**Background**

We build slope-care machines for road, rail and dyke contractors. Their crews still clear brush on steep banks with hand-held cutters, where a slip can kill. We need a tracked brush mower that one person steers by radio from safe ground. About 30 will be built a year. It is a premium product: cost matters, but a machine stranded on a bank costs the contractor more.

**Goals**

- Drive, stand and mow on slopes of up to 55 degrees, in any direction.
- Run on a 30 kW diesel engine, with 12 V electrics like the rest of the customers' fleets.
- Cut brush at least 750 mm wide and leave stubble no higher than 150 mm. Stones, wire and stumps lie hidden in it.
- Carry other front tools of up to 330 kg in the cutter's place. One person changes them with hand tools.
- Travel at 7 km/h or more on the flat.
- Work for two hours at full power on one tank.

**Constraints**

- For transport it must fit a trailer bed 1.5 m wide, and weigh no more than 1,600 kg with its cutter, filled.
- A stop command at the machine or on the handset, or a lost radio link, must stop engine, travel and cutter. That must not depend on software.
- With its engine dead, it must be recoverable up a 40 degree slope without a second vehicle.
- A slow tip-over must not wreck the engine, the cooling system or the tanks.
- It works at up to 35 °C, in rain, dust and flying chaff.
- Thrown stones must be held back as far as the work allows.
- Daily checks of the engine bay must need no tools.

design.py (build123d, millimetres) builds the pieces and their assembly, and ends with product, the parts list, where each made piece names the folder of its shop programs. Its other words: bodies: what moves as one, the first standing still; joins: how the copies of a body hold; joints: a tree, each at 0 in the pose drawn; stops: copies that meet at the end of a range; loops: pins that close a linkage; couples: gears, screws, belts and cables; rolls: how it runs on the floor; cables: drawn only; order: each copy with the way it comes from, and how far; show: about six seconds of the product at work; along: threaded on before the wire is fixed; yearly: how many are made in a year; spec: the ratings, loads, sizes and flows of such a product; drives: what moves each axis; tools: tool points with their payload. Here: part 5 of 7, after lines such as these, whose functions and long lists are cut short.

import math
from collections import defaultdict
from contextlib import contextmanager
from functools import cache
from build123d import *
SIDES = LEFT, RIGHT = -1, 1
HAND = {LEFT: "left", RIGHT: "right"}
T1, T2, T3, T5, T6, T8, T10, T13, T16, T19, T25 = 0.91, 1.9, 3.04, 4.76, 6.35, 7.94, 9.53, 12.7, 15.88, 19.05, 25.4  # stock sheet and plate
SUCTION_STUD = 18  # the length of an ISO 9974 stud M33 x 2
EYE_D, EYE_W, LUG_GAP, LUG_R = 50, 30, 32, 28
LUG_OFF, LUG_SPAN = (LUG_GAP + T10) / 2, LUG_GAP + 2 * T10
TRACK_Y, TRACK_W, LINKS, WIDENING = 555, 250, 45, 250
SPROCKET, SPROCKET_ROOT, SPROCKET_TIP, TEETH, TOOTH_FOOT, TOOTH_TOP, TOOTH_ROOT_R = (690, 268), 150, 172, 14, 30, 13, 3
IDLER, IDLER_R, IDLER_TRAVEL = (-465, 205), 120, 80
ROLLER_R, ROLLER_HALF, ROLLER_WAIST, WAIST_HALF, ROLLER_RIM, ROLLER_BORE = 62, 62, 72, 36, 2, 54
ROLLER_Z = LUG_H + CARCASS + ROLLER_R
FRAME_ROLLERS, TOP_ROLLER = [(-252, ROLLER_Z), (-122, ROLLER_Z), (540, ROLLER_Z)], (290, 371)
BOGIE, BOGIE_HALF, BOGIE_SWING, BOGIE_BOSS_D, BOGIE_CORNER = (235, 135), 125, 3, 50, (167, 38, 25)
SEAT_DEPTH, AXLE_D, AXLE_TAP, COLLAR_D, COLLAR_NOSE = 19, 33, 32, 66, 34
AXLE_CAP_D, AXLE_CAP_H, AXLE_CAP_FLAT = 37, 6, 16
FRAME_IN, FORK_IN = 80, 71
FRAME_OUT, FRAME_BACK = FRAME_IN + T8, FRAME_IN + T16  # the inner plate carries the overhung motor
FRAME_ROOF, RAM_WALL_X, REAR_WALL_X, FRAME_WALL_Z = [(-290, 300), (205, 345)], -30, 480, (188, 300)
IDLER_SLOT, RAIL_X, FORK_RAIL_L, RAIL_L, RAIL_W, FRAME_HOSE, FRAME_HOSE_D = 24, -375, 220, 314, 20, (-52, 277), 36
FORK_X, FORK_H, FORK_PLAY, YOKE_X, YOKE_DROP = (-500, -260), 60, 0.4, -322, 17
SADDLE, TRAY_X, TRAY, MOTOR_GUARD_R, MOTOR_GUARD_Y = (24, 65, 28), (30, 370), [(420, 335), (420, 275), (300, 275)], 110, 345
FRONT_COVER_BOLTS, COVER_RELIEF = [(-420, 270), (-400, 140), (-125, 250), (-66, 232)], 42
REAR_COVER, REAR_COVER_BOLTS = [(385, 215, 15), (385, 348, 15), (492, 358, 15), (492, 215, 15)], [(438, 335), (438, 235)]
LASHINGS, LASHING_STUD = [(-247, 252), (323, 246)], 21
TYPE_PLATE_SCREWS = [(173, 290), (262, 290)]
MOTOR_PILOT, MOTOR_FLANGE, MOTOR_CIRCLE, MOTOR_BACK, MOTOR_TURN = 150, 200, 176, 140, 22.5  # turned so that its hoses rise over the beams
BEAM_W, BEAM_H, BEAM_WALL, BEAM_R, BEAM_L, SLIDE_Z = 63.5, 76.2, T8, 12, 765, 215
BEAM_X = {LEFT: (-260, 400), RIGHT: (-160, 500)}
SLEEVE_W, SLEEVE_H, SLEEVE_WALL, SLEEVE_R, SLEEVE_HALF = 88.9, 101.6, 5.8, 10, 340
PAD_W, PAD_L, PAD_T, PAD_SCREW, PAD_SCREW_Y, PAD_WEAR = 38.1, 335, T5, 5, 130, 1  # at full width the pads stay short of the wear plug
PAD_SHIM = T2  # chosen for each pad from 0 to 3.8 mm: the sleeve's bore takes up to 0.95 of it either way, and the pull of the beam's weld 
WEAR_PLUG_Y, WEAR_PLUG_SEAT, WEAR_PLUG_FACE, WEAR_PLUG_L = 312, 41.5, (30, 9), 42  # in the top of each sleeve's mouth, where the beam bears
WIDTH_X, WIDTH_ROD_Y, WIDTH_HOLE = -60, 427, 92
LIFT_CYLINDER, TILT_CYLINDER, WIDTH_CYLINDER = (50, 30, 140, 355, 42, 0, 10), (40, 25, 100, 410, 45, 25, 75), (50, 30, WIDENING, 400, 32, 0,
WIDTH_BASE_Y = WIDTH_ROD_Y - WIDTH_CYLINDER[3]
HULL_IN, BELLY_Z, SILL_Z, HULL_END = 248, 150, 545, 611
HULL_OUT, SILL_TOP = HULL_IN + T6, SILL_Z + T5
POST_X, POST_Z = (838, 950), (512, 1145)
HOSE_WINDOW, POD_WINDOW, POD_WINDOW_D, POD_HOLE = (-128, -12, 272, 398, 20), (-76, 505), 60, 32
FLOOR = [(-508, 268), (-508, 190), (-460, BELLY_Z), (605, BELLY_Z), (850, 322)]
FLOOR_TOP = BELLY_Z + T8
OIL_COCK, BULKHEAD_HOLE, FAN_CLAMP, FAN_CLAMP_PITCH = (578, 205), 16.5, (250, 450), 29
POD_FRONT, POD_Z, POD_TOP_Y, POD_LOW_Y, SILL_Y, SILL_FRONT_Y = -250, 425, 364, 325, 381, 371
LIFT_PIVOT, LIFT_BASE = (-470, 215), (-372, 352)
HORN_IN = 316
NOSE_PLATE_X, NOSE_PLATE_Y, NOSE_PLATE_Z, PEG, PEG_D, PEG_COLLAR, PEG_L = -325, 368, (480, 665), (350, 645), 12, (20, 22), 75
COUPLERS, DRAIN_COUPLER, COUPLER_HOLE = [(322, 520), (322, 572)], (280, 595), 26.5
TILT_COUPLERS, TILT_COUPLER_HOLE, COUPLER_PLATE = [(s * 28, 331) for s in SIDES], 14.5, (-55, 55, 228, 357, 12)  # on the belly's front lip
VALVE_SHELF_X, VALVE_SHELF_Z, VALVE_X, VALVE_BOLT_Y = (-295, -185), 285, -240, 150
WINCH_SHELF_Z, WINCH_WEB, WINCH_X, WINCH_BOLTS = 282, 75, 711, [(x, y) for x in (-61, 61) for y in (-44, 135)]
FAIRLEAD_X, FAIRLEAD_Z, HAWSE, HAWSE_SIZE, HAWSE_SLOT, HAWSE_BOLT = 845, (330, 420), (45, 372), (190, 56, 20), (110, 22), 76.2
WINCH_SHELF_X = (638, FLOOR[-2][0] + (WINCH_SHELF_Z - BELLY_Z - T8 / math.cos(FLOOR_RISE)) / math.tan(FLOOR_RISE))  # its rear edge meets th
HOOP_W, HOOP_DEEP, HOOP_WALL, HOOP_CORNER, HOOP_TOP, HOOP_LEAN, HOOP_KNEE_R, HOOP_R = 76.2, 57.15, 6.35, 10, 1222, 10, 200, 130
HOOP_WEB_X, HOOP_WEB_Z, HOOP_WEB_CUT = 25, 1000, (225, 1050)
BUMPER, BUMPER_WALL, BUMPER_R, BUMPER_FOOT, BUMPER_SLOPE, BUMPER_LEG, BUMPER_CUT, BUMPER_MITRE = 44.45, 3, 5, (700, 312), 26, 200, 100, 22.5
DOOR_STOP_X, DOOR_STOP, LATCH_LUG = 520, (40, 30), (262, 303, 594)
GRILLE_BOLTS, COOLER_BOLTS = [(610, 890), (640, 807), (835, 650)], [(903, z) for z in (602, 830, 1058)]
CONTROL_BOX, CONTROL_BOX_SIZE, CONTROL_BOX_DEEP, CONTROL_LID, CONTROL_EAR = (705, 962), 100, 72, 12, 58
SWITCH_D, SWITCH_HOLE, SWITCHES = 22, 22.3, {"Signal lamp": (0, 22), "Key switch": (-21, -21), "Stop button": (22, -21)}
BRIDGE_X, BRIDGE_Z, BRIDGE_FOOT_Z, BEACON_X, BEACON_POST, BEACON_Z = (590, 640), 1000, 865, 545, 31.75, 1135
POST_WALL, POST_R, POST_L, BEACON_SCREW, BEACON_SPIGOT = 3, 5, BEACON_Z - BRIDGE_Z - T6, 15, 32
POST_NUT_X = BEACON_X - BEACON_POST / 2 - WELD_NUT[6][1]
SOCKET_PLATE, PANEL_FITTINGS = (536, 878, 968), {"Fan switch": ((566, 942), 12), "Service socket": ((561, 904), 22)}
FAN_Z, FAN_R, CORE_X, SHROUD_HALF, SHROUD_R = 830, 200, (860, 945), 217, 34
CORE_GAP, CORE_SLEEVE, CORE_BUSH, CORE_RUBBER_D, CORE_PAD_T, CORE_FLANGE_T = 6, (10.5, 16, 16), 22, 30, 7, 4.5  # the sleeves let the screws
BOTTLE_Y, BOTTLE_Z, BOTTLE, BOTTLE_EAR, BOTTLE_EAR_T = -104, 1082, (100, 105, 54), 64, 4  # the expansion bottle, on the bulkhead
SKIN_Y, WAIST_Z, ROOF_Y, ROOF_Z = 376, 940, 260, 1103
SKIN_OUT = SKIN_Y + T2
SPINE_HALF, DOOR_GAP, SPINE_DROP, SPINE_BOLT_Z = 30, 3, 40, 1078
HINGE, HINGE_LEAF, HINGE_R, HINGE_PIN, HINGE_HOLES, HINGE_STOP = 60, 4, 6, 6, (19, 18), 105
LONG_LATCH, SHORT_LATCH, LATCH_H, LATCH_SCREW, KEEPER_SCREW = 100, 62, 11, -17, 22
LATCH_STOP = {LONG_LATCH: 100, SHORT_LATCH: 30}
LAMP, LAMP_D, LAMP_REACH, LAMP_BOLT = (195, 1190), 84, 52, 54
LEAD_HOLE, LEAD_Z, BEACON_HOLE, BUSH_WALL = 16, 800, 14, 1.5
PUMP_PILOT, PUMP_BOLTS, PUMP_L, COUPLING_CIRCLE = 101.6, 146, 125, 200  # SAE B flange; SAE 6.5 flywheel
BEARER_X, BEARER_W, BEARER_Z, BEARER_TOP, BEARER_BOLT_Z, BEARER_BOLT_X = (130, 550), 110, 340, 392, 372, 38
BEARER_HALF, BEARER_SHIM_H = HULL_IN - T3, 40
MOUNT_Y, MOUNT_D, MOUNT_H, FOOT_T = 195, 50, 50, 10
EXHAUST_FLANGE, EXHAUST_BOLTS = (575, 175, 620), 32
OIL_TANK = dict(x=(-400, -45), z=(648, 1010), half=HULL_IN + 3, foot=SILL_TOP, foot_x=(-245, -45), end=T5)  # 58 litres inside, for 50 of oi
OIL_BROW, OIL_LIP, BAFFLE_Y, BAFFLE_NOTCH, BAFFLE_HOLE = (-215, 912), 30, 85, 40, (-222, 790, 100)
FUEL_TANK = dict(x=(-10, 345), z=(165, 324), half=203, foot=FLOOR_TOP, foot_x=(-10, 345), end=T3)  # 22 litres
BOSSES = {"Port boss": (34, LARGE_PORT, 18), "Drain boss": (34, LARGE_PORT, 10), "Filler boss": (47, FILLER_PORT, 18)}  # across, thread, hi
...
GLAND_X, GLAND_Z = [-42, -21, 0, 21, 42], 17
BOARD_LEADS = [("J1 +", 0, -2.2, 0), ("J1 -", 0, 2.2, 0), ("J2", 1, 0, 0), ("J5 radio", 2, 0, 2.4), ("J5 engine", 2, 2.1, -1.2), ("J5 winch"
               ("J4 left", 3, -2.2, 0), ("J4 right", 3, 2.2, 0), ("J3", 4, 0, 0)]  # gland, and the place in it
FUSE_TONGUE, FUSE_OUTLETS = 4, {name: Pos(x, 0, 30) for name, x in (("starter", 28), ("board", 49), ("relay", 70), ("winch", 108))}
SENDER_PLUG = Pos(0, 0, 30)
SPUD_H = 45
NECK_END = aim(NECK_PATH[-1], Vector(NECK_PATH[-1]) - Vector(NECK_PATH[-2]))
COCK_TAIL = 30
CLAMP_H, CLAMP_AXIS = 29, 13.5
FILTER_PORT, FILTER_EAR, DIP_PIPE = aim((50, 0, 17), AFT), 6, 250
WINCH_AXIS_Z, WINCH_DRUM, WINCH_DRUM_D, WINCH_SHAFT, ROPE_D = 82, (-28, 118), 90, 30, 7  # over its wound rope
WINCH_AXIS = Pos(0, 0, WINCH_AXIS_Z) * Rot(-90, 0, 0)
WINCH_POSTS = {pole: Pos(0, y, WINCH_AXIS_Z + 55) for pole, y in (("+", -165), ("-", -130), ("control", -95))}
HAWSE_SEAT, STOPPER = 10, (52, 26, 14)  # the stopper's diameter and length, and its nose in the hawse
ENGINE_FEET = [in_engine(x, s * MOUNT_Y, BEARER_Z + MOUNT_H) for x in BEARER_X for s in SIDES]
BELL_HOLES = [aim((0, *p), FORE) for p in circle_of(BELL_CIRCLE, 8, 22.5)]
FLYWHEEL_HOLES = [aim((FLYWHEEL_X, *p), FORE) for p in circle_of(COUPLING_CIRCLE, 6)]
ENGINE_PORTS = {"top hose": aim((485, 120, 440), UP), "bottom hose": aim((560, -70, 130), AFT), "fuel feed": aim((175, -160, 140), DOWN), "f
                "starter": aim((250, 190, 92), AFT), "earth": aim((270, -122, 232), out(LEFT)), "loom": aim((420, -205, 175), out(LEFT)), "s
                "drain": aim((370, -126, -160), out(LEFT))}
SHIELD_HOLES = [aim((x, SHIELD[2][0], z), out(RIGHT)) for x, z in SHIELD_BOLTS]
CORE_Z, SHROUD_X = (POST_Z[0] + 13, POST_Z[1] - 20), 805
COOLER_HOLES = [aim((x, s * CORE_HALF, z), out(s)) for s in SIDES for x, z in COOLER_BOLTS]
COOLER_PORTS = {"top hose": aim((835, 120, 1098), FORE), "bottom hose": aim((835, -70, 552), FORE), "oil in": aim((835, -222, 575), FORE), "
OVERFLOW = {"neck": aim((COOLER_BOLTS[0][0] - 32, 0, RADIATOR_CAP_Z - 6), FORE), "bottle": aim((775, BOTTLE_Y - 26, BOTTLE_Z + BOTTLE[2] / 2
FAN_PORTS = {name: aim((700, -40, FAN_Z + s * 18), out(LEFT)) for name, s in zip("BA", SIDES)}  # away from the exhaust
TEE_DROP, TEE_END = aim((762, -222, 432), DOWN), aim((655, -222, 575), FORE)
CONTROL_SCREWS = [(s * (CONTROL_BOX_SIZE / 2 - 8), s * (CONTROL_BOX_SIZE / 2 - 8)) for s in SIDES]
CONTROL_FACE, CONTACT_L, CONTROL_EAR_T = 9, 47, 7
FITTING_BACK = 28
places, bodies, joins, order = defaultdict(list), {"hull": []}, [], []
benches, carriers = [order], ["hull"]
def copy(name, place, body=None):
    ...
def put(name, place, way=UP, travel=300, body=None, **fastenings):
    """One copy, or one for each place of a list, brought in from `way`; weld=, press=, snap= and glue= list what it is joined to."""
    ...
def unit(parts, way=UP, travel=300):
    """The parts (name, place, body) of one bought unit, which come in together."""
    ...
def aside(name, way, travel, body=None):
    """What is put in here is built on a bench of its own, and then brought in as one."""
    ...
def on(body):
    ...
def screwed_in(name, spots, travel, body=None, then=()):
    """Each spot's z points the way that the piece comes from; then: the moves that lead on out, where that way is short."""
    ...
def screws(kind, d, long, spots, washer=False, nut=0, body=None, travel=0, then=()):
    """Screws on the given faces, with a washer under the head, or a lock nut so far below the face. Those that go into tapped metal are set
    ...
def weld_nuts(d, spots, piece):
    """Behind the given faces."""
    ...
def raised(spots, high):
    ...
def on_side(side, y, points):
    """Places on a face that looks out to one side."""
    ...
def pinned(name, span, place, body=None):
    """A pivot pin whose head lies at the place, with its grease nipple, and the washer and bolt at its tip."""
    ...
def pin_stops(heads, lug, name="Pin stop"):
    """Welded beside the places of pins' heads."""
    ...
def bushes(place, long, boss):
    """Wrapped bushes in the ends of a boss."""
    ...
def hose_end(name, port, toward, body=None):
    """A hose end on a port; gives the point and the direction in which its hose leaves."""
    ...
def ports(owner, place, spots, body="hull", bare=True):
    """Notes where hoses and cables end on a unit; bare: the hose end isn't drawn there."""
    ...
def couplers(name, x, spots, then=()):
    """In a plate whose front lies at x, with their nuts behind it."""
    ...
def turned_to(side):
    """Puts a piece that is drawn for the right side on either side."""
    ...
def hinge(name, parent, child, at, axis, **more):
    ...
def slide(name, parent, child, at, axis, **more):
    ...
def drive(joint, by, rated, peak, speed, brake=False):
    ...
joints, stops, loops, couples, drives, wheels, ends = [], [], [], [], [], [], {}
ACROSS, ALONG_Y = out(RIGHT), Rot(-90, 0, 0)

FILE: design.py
WIDTH_HEADS = {s: [Pos(WIDTH_X, s * y, SLIDE_Z + LUG_SPAN / 2) for y in (WIDTH_BASE_Y, WIDTH_ROD_Y)] for s in SIDES}
LIFT_HEADS = {s: on_side(s, HORN_IN + T10, [LIFT_PIVOT, LIFT_BASE]) for s in SIDES}


def weld_hull():
    """MAG-welded in a jig, then blasted and painted."""
    floor = put("Hull floor", Pos())
    cheeks = {s: put("Hull cheek", Pos(0, s * (HULL_IN + T6 / 2)), out(s), weld=[floor]) for s in SIDES}
    both, sleeves = list(cheeks.values()), {}
    for x in sorted(BEAM_X[LEFT] + BEAM_X[RIGHT]):
        place = Pos(x, 0, SLIDE_Z) * turned_to(RIGHT if x in BEAM_X[RIGHT] else LEFT)
        sleeves[x] = put("Slide sleeve", place, ACROSS, 700, weld=both)
        put("Wear plug boss", place * WEAR_PLUG_PLACE, UP, 30, weld=[sleeves[x]])
    for s in SIDES:
        anchor = put("Cylinder anchor", Pos(WIDTH_X, 0, SLIDE_Z + s * LUG_OFF), AFT, 100, weld=[sleeves[BEAM_X[RIGHT][0]]])
        pin_stops(LIFT_HEADS[s], put("Lift horn", Pos(0, s * (HORN_IN + T10 / 2)), FORE, weld=[sleeves[BEAM_X[LEFT][0]]]))
    pin_stops([WIDTH_HEADS[s][0] for s in SIDES], anchor)
    put("Valve shelf", Pos(0, 0, VALVE_SHELF_Z), UP, 400, weld=both)
    winch_shelf = put("Winch shelf", Pos(0, 0, WINCH_SHELF_Z), UP, 400, weld=[*both, floor])
    put("Winch shelf web", Pos(WINCH_SHELF_X[0], 0, WINCH_SHELF_Z), UP, 400, weld=[*both, winch_shelf])
    fairlead = put("Fairlead plate", Pos(FAIRLEAD_X, 0), AFT, 200, weld=both)
    put("Coupler plate", Pos(FLOOR[0][0], 0), FORE, 60, weld=[floor])
    sills, posts, ribs = [], [], []
    for s in SIDES:
        flanks = [put(f"{HAND[s].title()} {name}", Pos(), out(s), weld=[cheeks[s]]) for name in ("front flank", "flank")]
        strap = put("Flank strap", FLANK_STRAPS[s], -FLANK_DOWN[s], 150, weld=flanks)
        screws("Bolt", 6, 12, [FLANK_STRAPS[s] * Pos(*p, T5) for p in FLANK_BOLTS])
        ribs += [put("Hoop rib", Pos(x, 0) * turned_to(s), UP, 150, weld=[cheeks[s], strap, flank]) for x, flank in zip(HOOP_RIB_X, flanks)]
        caps = [put(name, Pos(x, 0) * turned_to(s), out(s), weld=[cheeks[s], flank]) for name, x, flank in zip(("Front flank end", "Rear flank end"), (POD_FRONT + T5 / 2, HULL_END - T5 / 2), flanks)]
        with aside(f"{HAND[s]} sill", UP, 300):
            sills.append(put(f"{HAND[s].title()} sill", Pos(0, 0, SILL_Z), weld=[cheeks[s], *flanks, *caps, *ribs[-2:]]))
            for d, spots in sill_bolts(s).items():
                weld_nuts(d, [Pos(*p, SILL_Z) for p in spots], sills[-1])
        put("Door stop", Pos(DOOR_STOP_X, s * (SKIN_Y - T5 / 2), SILL_TOP), weld=sills[-1:])
        put("Latch lug", Pos(HULL_END - T5 / 2, 0) * turned_to(s), weld=sills[-1:])
        nose = put("Nose plate", Pos(NOSE_PLATE_X, 0) * turned_to(s), out(s), weld=[cheeks[s]])
        put("Hood peg", aim((NOSE_PLATE_X - T6 / 2, s * PEG[0], PEG[1]), FORE), FORE, weld=[nose])
        posts.append(put(f"{HAND[s].title()} cooler post", Pos(0, s * (HULL_IN + T6 / 2)), weld=[cheeks[s]]))
        weld_nuts(8, on_side(s, HULL_IN, GRILLE_BOLTS[1:]), posts[-1])
    bulkhead = put("Cooler bulkhead", Pos(FAIRLEAD_X, 0), AFT, 200, weld=[*both, *posts, fairlead])
    put("Cooler roof", Pos(0, 0, POST_Z[1]), weld=[*posts, bulkhead])
    hoop = put("Hoop", Pos(), UP, 700, weld=sills + ribs)
    weld_nuts(6, [aim((HOOP_WEB_X - T5 / 2, 0, SPINE_BOLT_Z), AFT)], put("Hoop web", Pos(HOOP_WEB_X, 0), AFT, weld=[hoop]))
    put("Hoop plate", Pos(HOOP_W / 2, 0), AFT, 100, weld=[hoop])
    put("Hood peg", list(REAR_PEGS.values()), FORE, 60, weld=[hoop])
    corners = [(0, -BUMPER_Y), (BUMPER_LEG, -BUMPER_Y), (BUMPER_LEG + BUMPER_CUT, BUMPER_CUT - BUMPER_Y)]
    run = lambda a, b, s: BUMPER_PLANE * Rot(90 + 90 * s, 0, 0) * Pos((a[0] + b[0]) / 2, (a[1] + b[1]) / 2) * Rot(0, 0, math.degrees(math.atan2(b[1] - a[1], b[0] - a[0])) - 90)
    legs = [put("Bumper leg", run(*corners[:2], s), out(s), weld=[cheeks[s]]) for s in SIDES]
    knees = [put("Bumper corner", run(*corners[1:], s), along(BUMPER_PLANE, 1, 0, 0), weld=[leg]) for s, leg in zip(SIDES, legs)]
    put("Bumper bar", BUMPER_PLANE * Pos(BUMPER_LEG + BUMPER_CUT, 0), along(BUMPER_PLANE, 1, 0, 0), weld=knees)
    for s in SIDES:
        put("Window grommet", aim((sum(HOSE_WINDOW[:2]) / 2, s * HULL_IN, sum(HOSE_WINDOW[2:4]) / 2), out(-s), AFT), out(-s), 30, glue=[cheeks[s]])
        put("Hoop grommet", aim((0, s * (SKIN_OUT - HOOP_DEEP), LEAD_Z), out(-s)), out(-s), 30, snap=[hoop])
    put("Cheek grommet", aim((POD_WINDOW[0], HULL_IN, POD_WINDOW[1]), out(LEFT)), out(LEFT), 30, snap=[cheeks[RIGHT]])
    put("Flank grommet", aim((POD_FRONT, *COUPLERS[0]), FORE), FORE, 30, snap=caps[:1])


def wheel(body, place, length):
    """Two bearings on an axle between collars, in the wheel that is on the bench."""
    seat, hub = ROLLER_HALF - SEAT_DEPTH, bodies[body][0]
    put(f"{length} axle", place, along(place, 0, 0, 1), 160)
    for end in (place, place * Rot(180, 0, 0)):
        _, outer = unit([("Wheel bearing inner ring", end * Pos(0, 0, seat), None), ("Wheel bearing outer ring", end * Pos(0, 0, seat), body)], along(end, 0, 0, 1), 50)
        joins.append([outer, hub, "press"])
        put(f"{length} collar", end, along(end, 0, 0, 1), 40)
    hinge(body, carriers[-1], body, place.position, ACROSS)


def beside_shim(place):
    return place * Pos(0, 0, -T1 / 2)


def roller(body, centre, y, length, way):
    place = Pos(centre[0], y, centre[1]) * ALONG_Y
    plates = FORK_IN if length == "Short" else FRAME_IN
    with aside(body, way, 200):
        put("Track roller", beside_shim(place), body=body)
        wheel(body, beside_shim(place), length)
    put("Wheel shim", place * Pos(0, 0, plates - T1), way, 200)
    for end in (place, place * Rot(180, 0, 0)):
        cap, t, long = ("Long", T16, 50) if length == "Long" and along(end, 0, 0, 1).Y * y < 0 else ("Short", T8, 40)
        screwed_in(f"{cap} axle cap", raised([end], plates + t), 30)
        screws("Cap screw", 12, long, raised([end], plates + t + AXLE_CAP_H))


def track_unit(side):
    hand, y, outward = HAND[side], side * TRACK_Y, out(side)
    frame, fork, bogie, idler, sprocket = (f"{hand} {name}" for name in ("frame", "fork", "bogie", "idler", "sprocket"))
    base = aim((WIDTH_X, side * WIDTH_BASE_Y, SLIDE_Z), AFT * side, outward)
    widener = unit([("Width barrel", base, "hull"), ("Width rod", base, frame)], outward, 500)
    pinned("Eye pin", LUG_SPAN, WIDTH_HEADS[side][0])
    for line, fitting, place, toward in zip("AB", ("Pipe elbow", "Small hose end"), cylinder_ports(WIDTH_CYLINDER), (FORE, -outward)):
        ends[f"{hand} width {line}"] = hose_end(fitting, base * place, toward)
    bogie_head = on_side(side, TRACK_Y + FRAME_OUT, [BOGIE])[0]
    with aside(f"{hand} track unit", outward, BEAM_L, frame):
        inner = put("Inner frame plate", Pos(0, y - side * (FRAME_IN + T16 / 2)))
        end, high, r = BOGIE_CORNER
        stop_z = BOGIE[1] + Vector(end - r, high - r).rotate(Axis.Z, BOGIE_SWING).Y + r + RAIL_W / 2
        rails = [(RAIL_X, IDLER[1] + s * (FORK_H / 2 + FORK_PLAY + RAIL_W / 2)) for s in SIDES]
        put("Fork rail", [Pos(x, y - side * (FRAME_IN - T8 / 2), z) for x, z in rails], outward, weld=[inner])
        bogie_stop = put("Frame rail", Pos(BOGIE[0], y - side * (FRAME_IN - T8 / 2), stop_z), outward, weld=[inner])
        (x0, z0), (x1, z1) = FRAME_ROOF
        ties = [put("Frame roof", Pos(x0, y, z0) * Rot(0, -math.degrees(math.atan2(z1 - z0, x1 - x0)), 0), outward, weld=[inner])]
        ties += put("Frame wall", [Pos(x, y) for x in (RAM_WALL_X, REAR_WALL_X)], outward, weld=[inner])
        with aside(f"{hand} outer plate", outward, 200):
            outer = put("Outer frame plate", Pos(0, y + side * (FRAME_IN + T8 / 2)))
            put("Fork rail", [Pos(x, y + side * (FRAME_IN - T8 / 2), z) for x, z in rails], -outward, weld=[outer])
            put("Frame rail", Pos(BOGIE[0], y + side * (FRAME_IN - T8 / 2), stop_z), -outward, weld=[outer])
            weld_nuts(12, on_side(side, TRACK_Y + FRAME_IN, LASHINGS), outer)
            pin_stops([bogie_head], outer)
        joins.extend([outer, tie, "weld"] for tie in ties)
        lugs = put("Frame lug", [Pos(WIDTH_X, side * WIDTH_ROD_Y, SLIDE_Z + s * LUG_OFF) * turned_to(side) for s in SIDES], -outward, weld=[inner])
        pin_stops(WIDTH_HEADS[side][1:], lugs[1])
        put("Hose tray", Pos(sum(TRAY_X) / 2, 0) * turned_to(side), -outward, weld=[inner])
        put("Motor guard", Pos(SPROCKET[0], side * (TRACK_Y - FRAME_BACK + MOTOR_GUARD_Y) / 2, SPROCKET[1]), -outward, weld=[inner])
        beams = [Pos(x, side * (TRACK_Y - FRAME_BACK - BEAM_L / 2), SLIDE_Z) * turned_to(-side) for x in BEAM_X[side]]
        put("Slide beam", beams, -outward, weld=[inner])  # both in one jig, which holds their tails until the welds are cold
        seats = [beam * seat for beam in beams for seat in PAD_SEATS]
        screwed_in("Pad shim", seats, 20)
        screwed_in("Wear pad", raised(seats, PAD_SHIM), 20)
        screws("Countersunk screw", PAD_SCREW, 12, [seat * Pos(0, s * PAD_SCREW_Y, PAD_SHIM + PAD_T - PAD_WEAR) for seat in seats for s in SIDES])
        if side == RIGHT:
            put("Type plate", Pos(0, y + FRAME_OUT + T1 / 2), outward, 20)
            screws("Cap screw", 4, 8, on_side(side, TRACK_Y + FRAME_OUT + T1, TYPE_PLATE_SCREWS))
        put("Frame grommet", aim((FRAME_HOSE[0], y - side * FRAME_BACK, FRAME_HOSE[1]), -outward), -outward, 30, snap=[inner])

        axis = (SPROCKET[0], y, SPROCKET[1])
        case, hub = aim(axis, outward, FORE.rotate(Axis.Y, MOTOR_TURN)), aim(axis, outward, Vector(*polar(1, track_runs()[1])).rotate(Axis.X, 90))
        motor = unit([("Track motor case", case, None), ("Track motor drum", hub, sprocket)], outward)
        screws("Cap screw", 12, 30, raised([case * h for h in MOTOR_HOLES], T16))
        toothed = put("Sprocket", hub, outward, body=sprocket)
        screws("Cap screw", 12, 40, raised([hub * h for h in DRUM_HOLES], T25), body=sprocket)
        hinge(f"{hand} track", frame, sprocket, axis, out(LEFT))
        drive(f"{hand} track", motor, 1100, 1290, 770, brake=True)  # 315 cc at 240 and 280 bar, 92% efficient; 42 l/min give 7.8 km/h; 55 degrees ask 1,000 N m
        wheels.append([f"{hand} track", toothed])
        for name, fitting in (("brake", "Small"), ("drain", "Small"), ("B", "Large"), ("A", "Large")):
            ends[f"{hand} motor {name}"] = hose_end(f"{fitting} hose end", case * MOTOR_PORTS[name], along(case, 1, 0, 0))

        ram = aim((RAM_WALL_X, y, IDLER[1]), FORE, UP)
        with aside(f"{hand} tensioner", FORE, 600, fork):
            yoke = put("Fork yoke", Pos(YOKE_X, y, IDLER[1]))
            for s in SIDES:
                prong = put("Fork plate", Pos(0, y + s * (FORK_IN + T8 / 2)), out(s), weld=[yoke])
                put("Idler saddle", Pos(IDLER[0], y + s * (FORK_IN - T6 / 2), IDLER[1]), FORE, 100, weld=[prong])
            cylinder = unit([("Tension barrel", ram, frame), ("Tension rod", ram, None)], AFT)
            screws("Bolt", 12, 40, [aim((YOKE_X, y, IDLER[1]), FORE)])
            for name, s in (("Release valve", side), ("Port plug", -side)):
                put(name, ram * RAM_RELEASES[s], out(s), 30, frame)
            ends[f"{hand} tensioner"] = hose_end("Small hose end", ram * RAM_PORT, -outward, frame)
            place = Pos(IDLER[0], y, IDLER[1]) * ALONG_Y
            with aside(idler, FORE, 200):
                idler_hub = put("Idler hub", beside_shim(place), body=idler)
                rim = put("Idler disc", beside_shim(place), ACROSS, body=idler, weld=[idler_hub])
                wheel(idler, beside_shim(place), "Short")
            put("Wheel shim", place * Pos(0, 0, FORK_IN - T1), FORE, 200)
            screws("Bolt", 12, 35, [end * Pos(0, 0, FORK_IN + T8) for end in (place, place * Rot(180, 0, 0))])
        screws("Bolt", 12, 40, [ram * RAM_BASE_HOLE * Pos(0, 0, T25)])
        slide(f"{hand} tension", frame, fork, place.position, AFT, range=[0, IDLER_TRAVEL])  # the recoil; the ram's last 20 mm take up a track that has stretched
        # 40 mm bore. Oil at 30 bar tightens the track and is shut in by a check valve; the idler then stands until the accumulator gives at 140 bar, and the
        # relief opens at 180. The motor's peak, in reverse or braking, puts 15.9 kN on it. Relief and release valve open into the feed hose, which is their tank line
        drive(f"{hand} tension", cylinder, 17600, 22600, 20, brake=True)

        for k, centre in enumerate(FRAME_ROLLERS):
            roller(f"{hand} roller {k + 1}", centre, y, "Long", DOWN)
        roller(f"{hand} top roller", TOP_ROLLER, y, "Long", UP)
        pivot = Pos(BOGIE[0], y, BOGIE[1]) * ALONG_Y
        with aside(bogie, DOWN, 200, bogie):
            boss = put("Bogie boss", pivot)
            plates = {s: put("Bogie plate", Pos(BOGIE[0], y + s * (FORK_IN + T8 / 2), BOGIE[1]), out(s), weld=[boss]) for s in SIDES}
            bushes(pivot, 2 * FRAME_IN - 1, boss)
        pinned("Bogie pin", FRAME_OUT + FRAME_BACK, bogie_head)
        with on(bogie):
            for k, s in enumerate(SIDES):
                roller(f"{hand} bogie roller {k + 1}", (BOGIE[0] + s * BOGIE_HALF, ROLLER_Z), y, "Short", DOWN)
        hinge(bogie, frame, bogie, pivot.position, ACROSS, range=[-BOGIE_SWING, BOGIE_SWING], holds_by="load")
        stops.extend({"joint": bogie, "at": s * BOGIE_SWING, "between": [plates[-side], bogie_stop]} for s in SIDES)

        for name, bolts in (("Front frame cover", FRONT_COVER_BOLTS), ("Rear frame cover", REAR_COVER_BOLTS)):
            put(name, Pos(0, y + side * (FRAME_OUT + T3 / 2)), outward)
            screws("Bolt", 6, 10, on_side(side, TRACK_Y + FRAME_OUT + T3, bolts))
        for (x, z), lift in zip(LASHINGS, (T3, 0)):
            place = aim((x, y + side * (FRAME_OUT + lift), z), outward, FORE * side)
            unit([("Lashing swivel", place, None), ("Lashing ring", place, None)], outward, 40)

    pinned("Eye pin", LUG_SPAN, WIDTH_HEADS[side][1], frame)
    for name, seat in (("Wear plug", BEAM_H / 2 + 0.05), ("Wear plug nut", SLEEVE_H / 2 + BOSSES["Filler boss"][2])):
        put(name, [Pos(x, side * WEAR_PLUG_Y, SLIDE_Z + seat) for x in BEAM_X[side]], [UP * 50, outward * 108, UP * 1000])
    slide(f"{hand} width", "hull", frame, (WIDTH_X, side * WIDTH_ROD_Y, SLIDE_Z), outward, range=[0, WIDENING])
    drive(f"{hand} width", widener, 18800, 22600, 30, brake=True)  # 50/30 pulling at 150 and 180 bar (it pushes with 29 kN); the brake is a pair of pilot check valves
    ports(f"{hand} motor", case, {"pickup": MOTOR_PICKUP}, frame)
    track = copy("Rubber track", Pos(0, y), frame)
    benches[-1].append({"put": [track], "in_place": "wound"})  # endless, it is levered on from the side while the idler is pushed back
    couples.append({"follows": idler, "drive": f"{hand} track", "between": [rim, toothed], "belt": track})


def tank_bosses(bosses, shell, lid):
    """Gives the place of each one's port."""
    for piece, place in bosses.values():
        put(piece, place, along(place, 0, 0, 1), 30, weld=[lid if along(place, 0, 0, 1).Z > 0.5 else shell])
    return {use: place * Pos(0, 0, BOSSES[piece][2]) for use, (piece, place) in bosses.items()}


def fuel_tank():
    """Welded and leak-tested. It lies under the engine, so its screws go in from below the belly."""
    with aside("fuel tank", UP, 700):
        shell = put("Fuel tank shell", Pos())
        walls = [put("Fuel tank end", place, out(s), weld=[shell]) for s, place in zip(SIDES, (Pos(sum(FUEL_TANK["x"]), 0) * turned_to(LEFT), Pos()))]
        port = tank_bosses(FUEL_BOSSES, shell, put("Fuel tank lid", Pos(), weld=[shell, *walls]))
        for s, wall in zip(SIDES, walls):
            weld_nuts(8, [aim((*p, FLOOR_TOP + T3), DOWN) for p in tank_bolts(FUEL_TANK) if p[1] * s > 0], wall)
    screws("Countersunk screw", 8, 20, [aim((*p, BELLY_Z), DOWN) for p in tank_bolts(FUEL_TANK)])
    port["feed"], port["front feed"] = port["feed"] * Rot(0, 0, 135), port["front feed"] * Rot(0, 0, -90)  # their banjos look along the hose that joins them
    for name, use, travel in (("Fuel pickup", "feed", 400), ("Front fuel pickup", "front feed", 400), ("Hose nipple", "return", 200), ("Filler spud", "filler", 200), ("Fuel sender", "sender", 400), ("Drain plug", "plug", 30)):
        screwed_in(name, [port[use]], travel)
    ports("fuel tank", Pos(), {use: port[use] * Pos(0, 0, high) for use, high in (("feed", PICKUP_TOP), ("return", NIPPLE_H), ("filler", SPUD_H), ("sender", SENDER_PLUG.position.Z))})
    ports("fuel tank", Pos(), {"banjo": port["feed"] * BANJO, "front banjo": port["front feed"] * BANJO})


def oil_tank():
    """Welded, pickled and leak-tested."""
    with aside("oil tank", [FORE * 25, UP * 200, FORE * 80, UP * 500], 0):
        shell = put("Oil tank shell", Pos())
        lid = put("Oil tank lid", Pos(), weld=[shell])
        for s in SIDES:
            put("Oil tank baffle", Pos(0, s * BAFFLE_Y), out(s), weld=[shell, lid])
        port = tank_bosses(OIL_BOSSES, shell, lid)
        for s, hand in HAND.items():
            port |= tank_bosses({hand: BREATHER_BOSSES[hand]}, put(f"{hand.title()} oil tank end", Pos(), out(s), weld=[shell, lid]), lid)
        put("Cover flange", COVER_PLACE, FORE, 30, weld=[shell])
        put("Filter flange", FILTER_PLACE, UP, 30, weld=[lid])
        put("Suction strainer", OIL_BOSSES["suction"][1] * Pos(0, 0, -T3) * Rot(180, 0, 0), [AFT * (SUCTION_STUD + 3), UP * (OIL_COVER_Z - OIL_SUCTION_Z), FORE * 220])
        put("Tank cover", COVER_PLACE * Pos(0, 0, T8), FORE, 30)
        screws("Bolt", 6, 12, [COVER_PLACE * Pos(*p, T8 + T5) for p in flange_bolts(COVER_FLANGE)])
        for name, use, travel in (("Oil filler cap", "filler", 30), ("Drain plug", "plug", 30), ("Sight glass", "glass", 30), ("Oil sender", "sender", 100), ("Hose nipple", "hand pump", 30),
                                  ("Oil breather", "left", 30), ("Oil breather", "right", 30)):
            screwed_in(name, [port[use]], travel)
        cleaner = FILTER_PLACE * Pos(0, 0, T8)
        put("Return filter", cleaner, UP, DIP_PIPE + 20)
        screws("Bolt", 6, 12, [cleaner * Pos(*p, FILTER_EAR) for p in flange_bolts(FILTER_FLANGE)])
        ends["tank case"] = hose_end("Large hose end", port["case"], out(LEFT))
    screws("Bolt", 8, 20, [Pos(*p, SILL_TOP + OIL_TANK["end"]) for p in tank_bolts(OIL_TANK)])
    for name, place, rise in (("tank suction", port["suction"], 1), ("pump suction", PUMPS * PUMP_PORTS["suction"], -1)):  # the hose is a loop that lets the engine move
        ends[name] = hose_end("Suction hose end", place, out(LEFT).rotate(Axis.X, -15 * rise))
    ports("tank", Pos(), {"filter": cleaner * FILTER_PORT, "sender": port["sender"] * SENDER_PLUG, "hand pump": port["hand pump"] * Pos(0, 0, NIPPLE_H)})


def winch():
    place = Pos(WINCH_X, 0, WINCH_SHELF_Z + T13)
    parts = unit([("Winch", place, None), ("Winch drum", place, "winch drum")], UP, 900)
    for s in SIDES:
        screws("Bolt", 10, 20, [place * Pos(x, y, 10) for x, y in WINCH_BOLTS if x * s > 0], then=[AFT * s * 28, UP * 700])
    hinge("winch", "hull", "winch drum", (place * WINCH_AXIS).position, ACROSS)
    drive("winch", parts, 680, 750, 43, brake=True)
    put("Hawse", HAWSE_PLACE, AFT, 40)
    screws("Cap screw", 10, 20, [HAWSE_PLACE * Pos(s * HAWSE_BOLT, 0, HAWSE_SEAT) for s in SIDES])
    hook = HAWSE_PLACE * Pos(0, 0, HAWSE_SIZE[2])
    put("Winch hook", hook, AFT, 40, "winch hook")
    hinge("winch hook", "hull", "winch hook", hook.position, AFT, slack=True)  # it swivels on the end of the rope, which alone holds it
    ports("winch", place, WINCH_POSTS | {"drum": aim(Vector(0, HAWSE[0], WINCH_AXIS_Z) + DOWN.rotate(Axis.Y, -20) * (WINCH_DRUM_D + ROPE_D) / 2, AFT.rotate(Axis.Y, -20))})
    ports("hook", hook, {"rope": aim((0, 0, STOPPER[1]), DOWN)}, "winch hook")

def power_pack():
    couplers("Tilt coupler", FLOOR[0][0] - T6, TILT_COUPLERS, [UP * 1000])
    fuel_tank()
    valves = Pos(VALVE_X, 0, VALVE_SHELF_Z + T8)
    put("Service valve block", valves, UP, 400)
    screws("Bolt", 8, 20, [valves * Pos(0, s * VALVE_BOLT_Y, 10) for s in SIDES])
    ports("valve", valves, VALVE_PORTS)
    winch()
    cock, clamp = on_side(LEFT, HULL_OUT, [OIL_COCK])[0], aim((FAN_CLAMP[0], -HULL_IN, FAN_CLAMP[1]), ACROSS, AFT)
    put("Drain cock", cock, out(LEFT), 35)
    put("Drain cock nut", cock * Pos(0, 0, -T6) * Rot(180, 0, 0), ACROSS, 30)
    ports("cock", cock, {"tail": aim((0, 0, -COCK_TAIL), DOWN)})
    put("Twin hose clamp", clamp, ACROSS, 40)
    screws("Bolt", 8, 35, raised([clamp], CLAMP_H))
    ports("clamp", clamp, {f"{line} {end}": aim((way * 15, s * FAN_CLAMP_PITCH / 2, CLAMP_AXIS), AFT * way) for line, s in zip("AB", SIDES) for end, way in (("in", -1), ("out", 1))}, bare=False)
    with aside("engine", [UP * 300, AFT * 10, UP * 650], 0):
        engine = unit([("Diesel engine", ENGINE, None), ("Crankshaft", ENGINE, "crank"), ("Air cleaner", ENGINE, None)])
        feet = [ENGINE * Pos(*foot) for foot in ENGINE_FEET]
        put("Engine mount", raised(feet, -MOUNT_H), DOWN, 100)
        screws("Bolt", 10, 20, raised(feet, FOOT_T))
        for x, bolts in zip(BEARER_X, BEARER_BOLTS):
            with aside(f"bearer at {x}", DOWN, 150):
                weld_nuts(12, [p for s in SIDES for p in on_side(s, BEARER_HALF - T6, bolts)], put("Engine bearer", Pos(x, 0)))
        screws("Bolt", 10, 16, [p * Pos(0, 0, -MOUNT_H - T6) * Rot(180, 0, 0) for p in feet])
        put("Pump coupling", ENGINE, FORE, 100, "crank")
        screws("Cap screw", 8, 20, raised([ENGINE * h for h in FLYWHEEL_HOLES], 10), body="crank")
        put("Pump plate", ENGINE, FORE, 100)
        screws("Bolt", 10, 25, raised([ENGINE * h for h in BELL_HOLES], T13))
    put("Bearer shim", [Pos(x, s * (HULL_IN - T3 / 2), BEARER_BOLT_Z) for x in BEARER_X for s in SIDES], UP, 45)
    screws("Bolt", 12, 30, [p for s in SIDES for p in on_side(s, HULL_OUT, sum(BEARER_BOLTS, []))])
    hinge("engine", "hull", "crank", ENGINE.position, AFT)
    drive("engine", engine[:2], 95, 110, 18000)  # 30 kW at 3,000 rpm
    unit([("Pump stack", PUMPS, None), ("Pump shaft", PUMPS, "crank")], FORE, 600)
    for s in SIDES:
        screws("Cap screw", 12, 30, [PUMPS * aim((-16, s * PUMP_BOLTS / 2, 0), FORE)], then=[out(s) * 50, UP * 300, FORE * 700])
    ports("pump", PUMPS, PUMP_PORTS)
    for name, toward in PUMP_ELBOWS.items():
        ends[f"pump {name}"] = hose_end("Large hose end", PUMPS * PUMP_PORTS[name], toward)
    ports("engine", ENGINE, ENGINE_PORTS)
    oil_tank()
    for place in HATCHES:
        put("Belly hatch", place, along(place, 0, 0, 1), 40)
        screws("Countersunk screw", 8, 16, [place * Pos(*p, T6) for p in HATCH_SPOTS])

    x, y, z = EXHAUST_FLANGE
    put("Muffler", Pos(), [out(RIGHT) * 12, UP * 18, out(RIGHT) * 300])
    screws("Bolt", 8, 20, on_side(RIGHT, y + 8, [(x, z + s * EXHAUST_BOLTS) for s in SIDES]))
    with aside("heat shield", out(RIGHT), 300):
        put("Shield end", Pos(), FORE, 60, weld=[put("Exhaust shield", Pos())])
    screws("Bolt", 8, 12, raised(SHIELD_HOLES, T2))
    cooler = unit([("Cooler core", Pos(), None), ("Fan shroud", Pos(), None), ("Fan", Pos(), "fan")], AFT, 400)
    put("Cooler pad", raised(COOLER_HOLES, (CORE_GAP - CORE_PAD_T) / 2), AFT, 80)
    screwed_in("Cooler bush", raised(COOLER_HOLES, CORE_GAP + T6), 30)
    screwed_in("Cooler sleeve", COOLER_HOLES, 30)
    screws("Cap screw", 10, 40, raised(COOLER_HOLES, CORE_SLEEVE[2]), washer=True)
    put("Expansion bottle", Pos(), [FORE * 30, UP * 200])
    screws("Bolt", 6, 10, [aim((FAIRLEAD_X - BOTTLE_EAR_T, *p), FORE) for p in BOTTLE_BOLTS], travel=20, then=[UP * 200])
    ports("overflow", Pos(), OVERFLOW)
    put("Cooler tee", Pos(), FORE, 14)
    hinge("fan", "hull", "fan", (SHROUD_X, 0, FAN_Z), AFT)
    drive("fan", cooler[1:3], 8, 14, 15000)  # 6 cc gear motor, 2,500 rpm
    ports("cooler", Pos(), COOLER_PORTS | {"oil in": TEE_END})
    ports("fan", Pos(), FAN_PORTS)


def electrics():
    for name, seat, lifted in (("Battery tray", 0, 25), ("Battery", T2, 25), ("Battery strap", T2, 215)):
        put(name, Pos(BATTERY_X, BATTERY_Y, SILL_TOP + seat), [UP * lifted, AFT * 20, out(LEFT) * 300])
    screws("Bolt", 8, 16, [Pos(*p, SILL_TOP + 2 * T2) for p in STRAP_BOLTS])
    neck = Pos(*FUEL_NECK, SILL_TOP)
    put("Fuel filler", neck, [UP * 20, out(LEFT) * 300])
    screws("Bolt", 6, 16, [neck * Pos(*p, 4) for p in NECK_BOLTS])
    ports("neck", neck, {"end": NECK_END})
    minus, plus = (Pos(BATTERY_X, BATTERY_Y, SILL_TOP + T2) * post for post in BATTERY_POSTS.values())
    put("Battery fuse box", plus, UP, 60)
    screws("Bolt", 8, 16, raised([plus], FUSE_TONGUE))
    ports("battery", plus, FUSE_OUTLETS)
    ports("battery", minus, {f"- {k + 1}": Pos(*p) for k, p in enumerate(circle_of(18, 3, 90))})
    for name, (x, y, *_) in BOXES.items():
        box, way = Pos(x, y, SILL_TOP), [UP * 60, out(math.copysign(1, y)) * 300]
        if name == "Hand pump":
            with aside("hand pump", way, 300):
                put(name, box)
                ends["hand pump outlet"] = hose_end("Small hose end", box * BOX_PORTS[name]["out"], FORE + DOWN * 2)
        else:
            put(name, box, way)
        screws("Bolt", 6, 16, [Pos(*p, SILL_TOP + BOX_EAR_T) for p in box_bolts(name)])
        ports(name.lower(), box, BOX_PORTS.get(name, {}))
    x, y, _, _, high = BOXES["Relay box"]
    box = Pos(x, y, SILL_TOP)
    put("Relay board", box * Pos(0, 0, BOARD_Z), UP, 60)
    screws("Cap screw", 3, 8, [box * Pos(*p, BOARD_Z + BOARD_T) for p in BOARD_SPOTS])
    ports("board", box, {name: aim((GLAND_X[k] + x, TERMINAL_Y + 5, GLAND_Z + z), ACROSS) for name, k, x, z in BOARD_LEADS})
    put("Relay box lid", box * Pos(0, 0, high), UP, 30)
    screws("Cap screw", 4, 12, [box * Pos(*p, high + BOX_WALL) for p in LID_SPOTS])

    put("Left grille", Pos(0, -HULL_OUT - T3 / 2), out(LEFT))
    with aside("right grille", out(RIGHT), 200):
        studs = [CONTROL * Pos(s * CONTROL_EAR, 0, T3) * Rot(180, 0, 0) for s in SIDES]
        put("Clinch stud", studs, out(RIGHT), 25, press=[put("Right grille", Pos(0, HULL_OUT + T3 / 2))])
        put("Control box", CONTROL, out(LEFT), 100)
        screwed_in("Nut M5", raised(studs, T3 + CONTROL_EAR_T), 12)
        with aside("control panel", out(RIGHT), 100):
            put("Control box lid", CONTROL)
            for name, p in SWITCHES.items():
                put(name, CONTROL * Pos(*p, CONTROL_FACE), out(RIGHT), 55)
            put("Panel nut", [CONTROL * Pos(*p, CONTROL_FACE - BOX_WALL) * Rot(180, 0, 0) for p in SWITCHES.values()], out(LEFT), 50)
        screws("Cap screw", 4, 16, [CONTROL * Pos(*p, CONTROL_FACE - 4) for p in CONTROL_SCREWS])
    screws("Cap screw", 8, 20, [p for s in SIDES for p in on_side(s, HULL_OUT + T3, GRILLE_BOLTS[1:])], washer=True)
    with aside("beacon mast", UP, 400):
        bridge = put("Beacon bridge", Pos())
        post = put("Beacon post", aim((BEACON_X, 0, (BEACON_Z + BRIDGE_Z + T6) / 2), out(LEFT), AFT), weld=[bridge])
        weld_nuts(6, [aim((BEACON_X - BEACON_POST / 2, 0, z), AFT) for z in (SPINE_BOLT_Z, BEACON_Z - BEACON_SCREW)], post)
        weld_nuts(8, [p for s in SIDES for p in on_side(s, HULL_IN - T6, GRILLE_BOLTS[:1])], bridge)
        put("Socket plate", Pos(0, HULL_IN - T6 / 2), FORE, 100, weld=[bridge])
        put("Beacon grommet", aim((BEACON_X, 0, BRIDGE_Z), DOWN), DOWN, 30, snap=[bridge])
        for (name, (centre, _)), nut in zip(PANEL_FITTINGS.items(), ("Fan switch nut", "Panel nut")):
            place = on_side(RIGHT, HULL_IN, [centre])[0]
            put(name, place, out(RIGHT), 40)
            put(nut, place * Pos(0, 0, -T6) * Rot(180, 0, 0), out(LEFT), 30)
            ports(name.lower(), place, {"plug": aim((0, 0, -FITTING_BACK), DOWN)})
    screws("Cap screw", 8, 25, [p for s in SIDES for p in on_side(s, HULL_OUT + T3, GRILLE_BOLTS[:1])], washer=True)
    put("Top cover", Pos(), [(0, -60, 0), (30, 0, 0), (0, 0, 300)])
    screws("Bolt", 6, 12, [aim((HOOP_WEB_X + T5 / 2 + T2, 0, SPINE_BOLT_Z), AFT), aim((POST_NUT_X - T2, 0, SPINE_BOLT_Z), FORE)], travel=120)
    unit([(name, Pos(BEACON_X, 0, BEACON_Z), None) for name in ("Beacon base", "Beacon lens")], UP, 60)
    screws("Bolt", 6, 12, [aim((POST_NUT_X, 0, BEACON_Z - BEACON_SCREW), FORE)])
    for place in LAMPS:
        unit([("Work lamp", place, None), ("Work lamp lens", place, None)], FORE, 100)
    screws("Bolt", 6, 12, [p * Pos(0, -LAMP_BOLT, 4) for p in LAMPS])
    ports("lamp", Pos(), {hand: place * Rot(180, 0, 0) for hand, place in zip(HAND.values(), LAMPS)} | {"beacon": aim((BEACON_X, 0, BEACON_Z - BEACON_SPIGOT), DOWN)})
    ports("control", CONTROL, {name.lower(): aim((*p, CONTROL_FACE - CONTACT_L), DOWN) for name, p in SWITCHES.items()})
    gland = CONTROL_FACE - CONTROL_LID - CONTROL_BOX_DEEP
    ports("control gland", CONTROL, {"outer": aim((0, 0, gland), DOWN)} | {name.lower(): Pos(*(Vector(*p).normalized() * 1.9)) * Pos(0, 0, gland) for name, p in SWITCHES.items()})


def cylinder_between(name, size, base, eye, y, parent, child, way):
    """A pivoting cylinder between two points of the side view; gives its two parts and its place."""
    base, eye = Vector(base.X, y, base.Z), Vector(eye.X, y, eye.Z)
    run = (eye - base).normalized()
    place, piece = aim(base, ACROSS.cross(run), run), name.split()[-1].title()
    parts = unit([(f"{piece} barrel", place, f"{name} barrel"), (f"{piece} rod", place * Pos((eye - base).length - size[3], 0), f"{name} rod")], way)
    hinge(f"{name} barrel", parent, f"{name} barrel", base, ACROSS)
    slide(f"{name} rod", f"{name} barrel", f"{name} rod", eye, run)
    loops.append({"between": [f"{name} rod", child], "at": list(eye), "axis": list(ACROSS)})
    return parts, place


def lift():
    up, back, boss_y = along(DECK, 0, 0, 1), along(DECK, 1, 0, 0), (HULL_OUT + HORN_IN) / 2
    base, eye = Vector(LIFT_BASE[0], 0, LIFT_BASE[1]), spot(DECK, ARM_ROD[0], 0, ARM_ROD[1])
    rod_heads = {s: on_side(s, ARM_HALF, [(eye.X, eye.Z)])[0] for s in SIDES}
    with aside("lift frame", FORE, 300, "lift"):
        plate = put("Hitch plate", DECK * Pos(HITCH_U, 0))
        tube = put("Hitch tube", DECK * Pos(HITCH_U + T10 + HITCH_TUBE / 2, 0, HITCH_TUBE_N), back, weld=[plate])
        arms = []
        for s in SIDES:
            pair = [put("Lift arm", DECK * Pos(0, s * (ARM_Y + k * LUG_OFF)), out(s), weld=[plate, tube] if k < 0 else [plate]) for k in SIDES]
            pivot = Pos(LIFT_PIVOT[0], s * boss_y, LIFT_PIVOT[1]) * ALONG_Y
            arms += [(pair, pivot, put("Arm boss", pivot, out(s), weld=pair))]
            pin_stops([rod_heads[s]], pair[1])
        cap = put("Hitch cap", DECK * Pos(0, 0, HITCH_N[1]), up, weld=[plate, *[arm for pair, _, _ in arms for arm in pair]])
        put("Hitch guide", [DECK * Pos(sum(HOOK_U) / 2, s * (HEAD_Y + HOOK_SLOT / 2), HITCH_N[1] + T5 + GUIDE[1] / 2) * turned_to(s) for s in SIDES], up, 60, weld=[cap])
        for _, pivot, boss in arms:
            bushes(pivot, HORN_IN - HULL_OUT - 1, boss)
    hinge("lift", "hull", "lift", (LIFT_PIVOT[0], 0, LIFT_PIVOT[1]), ACROSS, range=list(LIFT_RANGE))
    for s in SIDES:
        parts, place = cylinder_between(f"{HAND[s]} lift", LIFT_CYLINDER, base, eye, s * ARM_Y, "hull", "lift", [up * 40, UP * 55, out(s) * 500])
        put("Eye spacer", [Pos(base.X, s * (wall + ARM_Y + k * EYE_W / 2) / 2, base.Z) * ALONG_Y for k, wall in zip(SIDES, (HULL_OUT, HORN_IN))], UP, 80)
        for head in LIFT_HEADS[s]:
            pinned("Lift pin", HORN_IN + T10 - HULL_IN, head)
        pinned("Eye pin", LUG_SPAN, rod_heads[s], "lift")
        for line, at in zip("AB", cylinder_ports(LIFT_CYLINDER)):
            ends[f"{HAND[s]} lift {line}"] = hose_end("Small hose end", place * at, out(-s), f"{HAND[s]} lift barrel")
    drive("lift", parts, 3700, 4450, 18, brake=True)  # pulling at 150 and 180 bar on the least lever, 104 mm; both cylinders work and one is named
    couplers("Tool coupler", NOSE_PLATE_X - T6 / 2, COUPLERS)
    couplers("Drain coupler", NOSE_PLATE_X - T6 / 2, [DRAIN_COUPLER])


def deck():
    up, back = along(DECK, 0, 0, 1), along(DECK, 1, 0, 0)
    at = lambda *p: DECK * Pos(*p)
    base, eye = (spot(DECK, u, 0, n) for u, n in (TILT_BASE, TILT_ROD))
    base_head, rod_head = on_side(LEFT, LUG_SPAN / 2, [(base.X, base.Z), (eye.X, eye.Z)])
    with aside("headstock", up, 200, "lift"):
        plate = put("Headstock back", at(HITCH_U, 0))
        lid = put("Headstock top", at(0, 0, HEAD_TOP), up, weld=[plate])
        put("Mast gusset", DECK, -back, weld=[plate, lid])
        pin_stops([base_head], put("Mast plate", [at(0, k * LUG_OFF) for k in SIDES], up, weld=[lid])[0], "Deck pin stop")
        pivots = {s: at(TILT_PIVOT[0], s * HEAD_Y, TILT_PIVOT[1]) * Rot(-90 * s, 0, 0) for s in SIDES}
        bosses = {s: put("Headstock boss", pivots[s], out(s), 60, weld=[put("Headstock side", at(0, s * HEAD_Y), out(s), weld=[plate, lid])]) for s in SIDES}
        for s in SIDES:
            bushes(pivots[s], LUG_GAP - 1, bosses[s])
    screws("Bolt", 16, 45, [DECK * aim((HITCH_U - T10, *p), FORE) for p in HITCH_BOLTS], nut=2 * T10, body="lift", travel=110)

    with aside("brush deck", -back - up, 400, "deck"):
        top = put("Deck top", DECK)
        sides = [put("Deck side", at(0, s * (DECK_HALF + T5 / 2)), out(s), weld=[top]) for s in SIDES]
        for s, side in zip(SIDES, sides):
            put(f"{HAND[s].title()} skid", DECK, -up, weld=[side])
        put("Nose band", DECK * NOSE, -back, weld=[top])
        ribs = put("Deck rib", [at(0, s * HEAD_Y, -T5) for s in SIDES], -up, weld=[top])
        put("Deck cross rib", [at(u, 0, -T5) for u in CROSS_RIB_U], -up, weld=[top, *ribs])
        put("Deck doubler", at(0, 0, -T5), -up, weld=[top])
        for s in SIDES:
            lugs = put("Deck lug", [at(0, s * (HEAD_Y + k * LUG_OFF)) for k in SIDES], up, weld=[top])
            pin_stops(raised([pivots[s]], LUG_SPAN / 2), lugs[1], "Deck pin stop")
        pin_stops([rod_head], put("Rod lug", [at(0, k * LUG_OFF) for k in SIDES], up, weld=[top])[0], "Deck pin stop")
        for name in ("Front curtain", "Front clamp strip"):
            put(name, DECK * NOSE, -back, 200)
        screws("Bolt", 8, 30, [DECK * NOSE * Rot(0, 0, a) * aim((NOSE_R + T5 + RUBBER + T3, 0, BAND_BOLT_N), AFT) for a in BAND_ANGLES], nut=T3 + RUBBER + T5)
        tail = DECK * DECK_SLOPE * Pos(TAIL_BOLT_S, 0)
        put("Rear curtain", tail, along(tail, 0, 0, 1), 100)
        put("Rear clamp strip", tail * Pos(0, 0, RUBBER), along(tail, 0, 0, 1), 100)
        screws("Bolt", 8, 30, [tail * Pos(0, y, RUBBER + T3) for y in TAIL_BOLTS], nut=T3 + RUBBER + T5)

        housing = put("Spindle housing", DECK, up, 200)
        screws("Bolt", 12, 35, [at(*p, SPINDLE_FLANGE_H) for p in circle_of(SPINDLE_CIRCLE, 8, 22.5)])
        put("Spindle seal", at(0, 0, SPINDLE_END + 12 - SEAL_W), -up, 40, press=[housing])
        lower, upper = at(0, 0, TAPER_SEATS[0]), at(0, 0, TAPER_SEATS[1]) * Rot(180, 0, 0)
        bearings = [unit([("Taper bearing cup", lower, None), ("Taper bearing cone", lower, "rotor")], up, 150)]
        spindle = put("Spindle", DECK, up, 220, "rotor")
        bearings += [unit([("Taper bearing cup", upper, None), ("Taper bearing cone", upper, "rotor")], up, 60)]
        joins.extend(join for cup, cone in bearings for join in ([cup, housing, "press"], [cone, spindle, "press"]))
        put("Bearing shim", at(0, 0, SPINDLE_FLANGE_H), up, 60)
        put("Bearing cap", DECK, up, 60)
        motor = unit([("Deck motor case", DECK, None), ("Deck motor shaft", DECK, "rotor")], up, 100)
        screws("Cap screw", 12, 45, [at(*p, DECK_MOTOR_FOOT) for p in circle_of(DECK_MOTOR_BOLTS, 2, 90)])
        for line, place in zip("AB", DECK_MOTOR_PORTS):
            ends[f"deck motor {line}"] = hose_end("Large hose end", DECK * place, up)
        ends["deck motor drain"] = hose_end("Small hose end", DECK * DECK_MOTOR_DRAIN, along(DECK, 0, -1, 1))
        put("Rotor key", at(HUB_BORE / 2 - KEY_SINK, 0, KEY_N), back, 30, "rotor")
        with aside("chain rotor", -up, 200, "rotor"):
            hub, chain_n = put("Rotor hub", DECK), KEY_N - CHAIN_GAP
            put("Chain disc", at(0, 0, KEY_N), up, weld=[hub])
            stations = [DECK * Rot(0, 0, 360 * k / CHAINS) * Pos(CHAIN_CIRCLE / 2, 0, chain_n) for k in range(CHAINS)]
            put("Chain sleeve", stations, -up, 60)
            for k, place in enumerate(stations):
                put("Flail chain", place * Pos(0, 0, CHAIN_GAP / 2), -up, 60, f"chain {k + 1}")
                hinge(f"chain {k + 1}", "rotor", f"chain {k + 1}", place.position, up, slack=True)
            put("Chain ring", at(0, 0, chain_n - T10), -up, 60)
            screws("Bolt", 16, 55, [p * Pos(0, 0, -T10) * Rot(180, 0, 0) for p in stations], nut=CHAIN_GAP + 2 * T10)
        put("Rotor end plate", at(0, 0, HUB_N[0] - T8), -up, 40, "rotor")
        screws("Bolt", 16, 40, [at(0, 0, HUB_N[0] - T8) * Rot(180, 0, 0)], washer=True, body="rotor")
        hinge("rotor", "deck", "rotor", DECK.position, -up)  # clockwise from above, the way in which its drag tightens the end bolt
        drive("rotor", motor, 115, 145, 8500)  # 40 cc at 200 and 250 bar, 92% efficient; 57 l/min give 1,420 rpm, and 62 m/s at the chains' tips
    for s in SIDES:
        pinned("Eye pin", LUG_SPAN, pivots[s] * Pos(0, 0, LUG_SPAN / 2), "deck")
    parts, place = cylinder_between("tilt", TILT_CYLINDER, base, eye, 0, "lift", "deck", up)
    for head, body in ((base_head, "lift"), (rod_head, "deck")):
        pinned("Eye pin", LUG_SPAN, head, body)
    for line, end in zip("AB", cylinder_ports(TILT_CYLINDER)):
        ends[f"tilt {line}"] = hose_end("Small hose end", place * end, out(RIGHT) if line == "A" else back, "tilt barrel")
    hinge("tilt", "lift", "deck", spot(DECK, TILT_PIVOT[0], 0, TILT_PIVOT[1]), ACROSS, range=list(TILT_RANGE))
    drive("tilt", parts, 1250, 1500, 15, brake=True)  # 40/25 pulling at 150 and 180 bar on the least lever, 115 mm; pilot check valves hold it
    put("Hose guard", Pos(), UP, 300, "deck")


def screen_behind(name, plane, panel, middle):
    """Bonded behind its opening with polyurethane adhesive."""
    inward = math.copysign(1, (middle - plane.origin).dot(plane.z_dir))
    way = [FORE * 120, DOWN * 60, FORE * 200] if plane is TAIL_REAR_PLANE else plane.z_dir * inward
    put(name, plane.location * Pos(0, 0, min(inward, 0) * T1), way, 140, glue=[panel])


def clinched(spots, panel):
    joins.extend([nut, panel, "press"] for nut in screwed_in("Clinch nut", [p * Pos(0, 0, -T2) * Rot(180, 0, 0) for p in spots], 140))


def hung(door, hinges, screw_l, after):
    for place in hinges:
        leaves = unit([("Fixed hinge leaf", place, "hull"), ("Moving hinge leaf", place, door)], along(place, 0, 0, 1), 30)
    for leaf, body, long in ((-1, "hull", 10), (1, door, screw_l)):
        screws("Countersunk screw", 5, long, raised(leaf_holes(hinges, leaf), HINGE_LEAF), body=body)
    hinge(door, "hull", door, spot(place, 0, 0, HINGE_R), along(place, 0, -1, 0), range=[0, HINGE_STOP], holds_by="hand", after=after)
    stops.append({"joint": door, "at": HINGE_STOP, "between": leaves})


def latched(name, place, reach, carrier, keeper_on, way=None):
    normal, (bracket, handle) = along(place, 0, 0, 1), ("Latch bracket", "Long latch handle") if reach == LONG_LATCH else ("Door latch bracket", "Short latch handle")
    keeper = put("Latch keeper", keeper_place(place, reach), normal, 40, keeper_on)
    screws("Bolt", 5, 8, raised([keeper_hole(place, reach)], 2), body=keeper_on)
    parts = unit([(bracket, place, carrier), (handle, place, name)], way or normal, 40)
    screws("Bolt", 5, 8, raised([latch_hole(place)], 2), body=carrier)
    hinge(name, carrier, name, spot(place, 0, 0, LATCH_H), along(place, 0, -1, 0), range=[0, LATCH_STOP[reach]], holds_by=[parts[1], keeper])
    stops.append({"joint": name, "at": LATCH_STOP[reach], "between": parts})
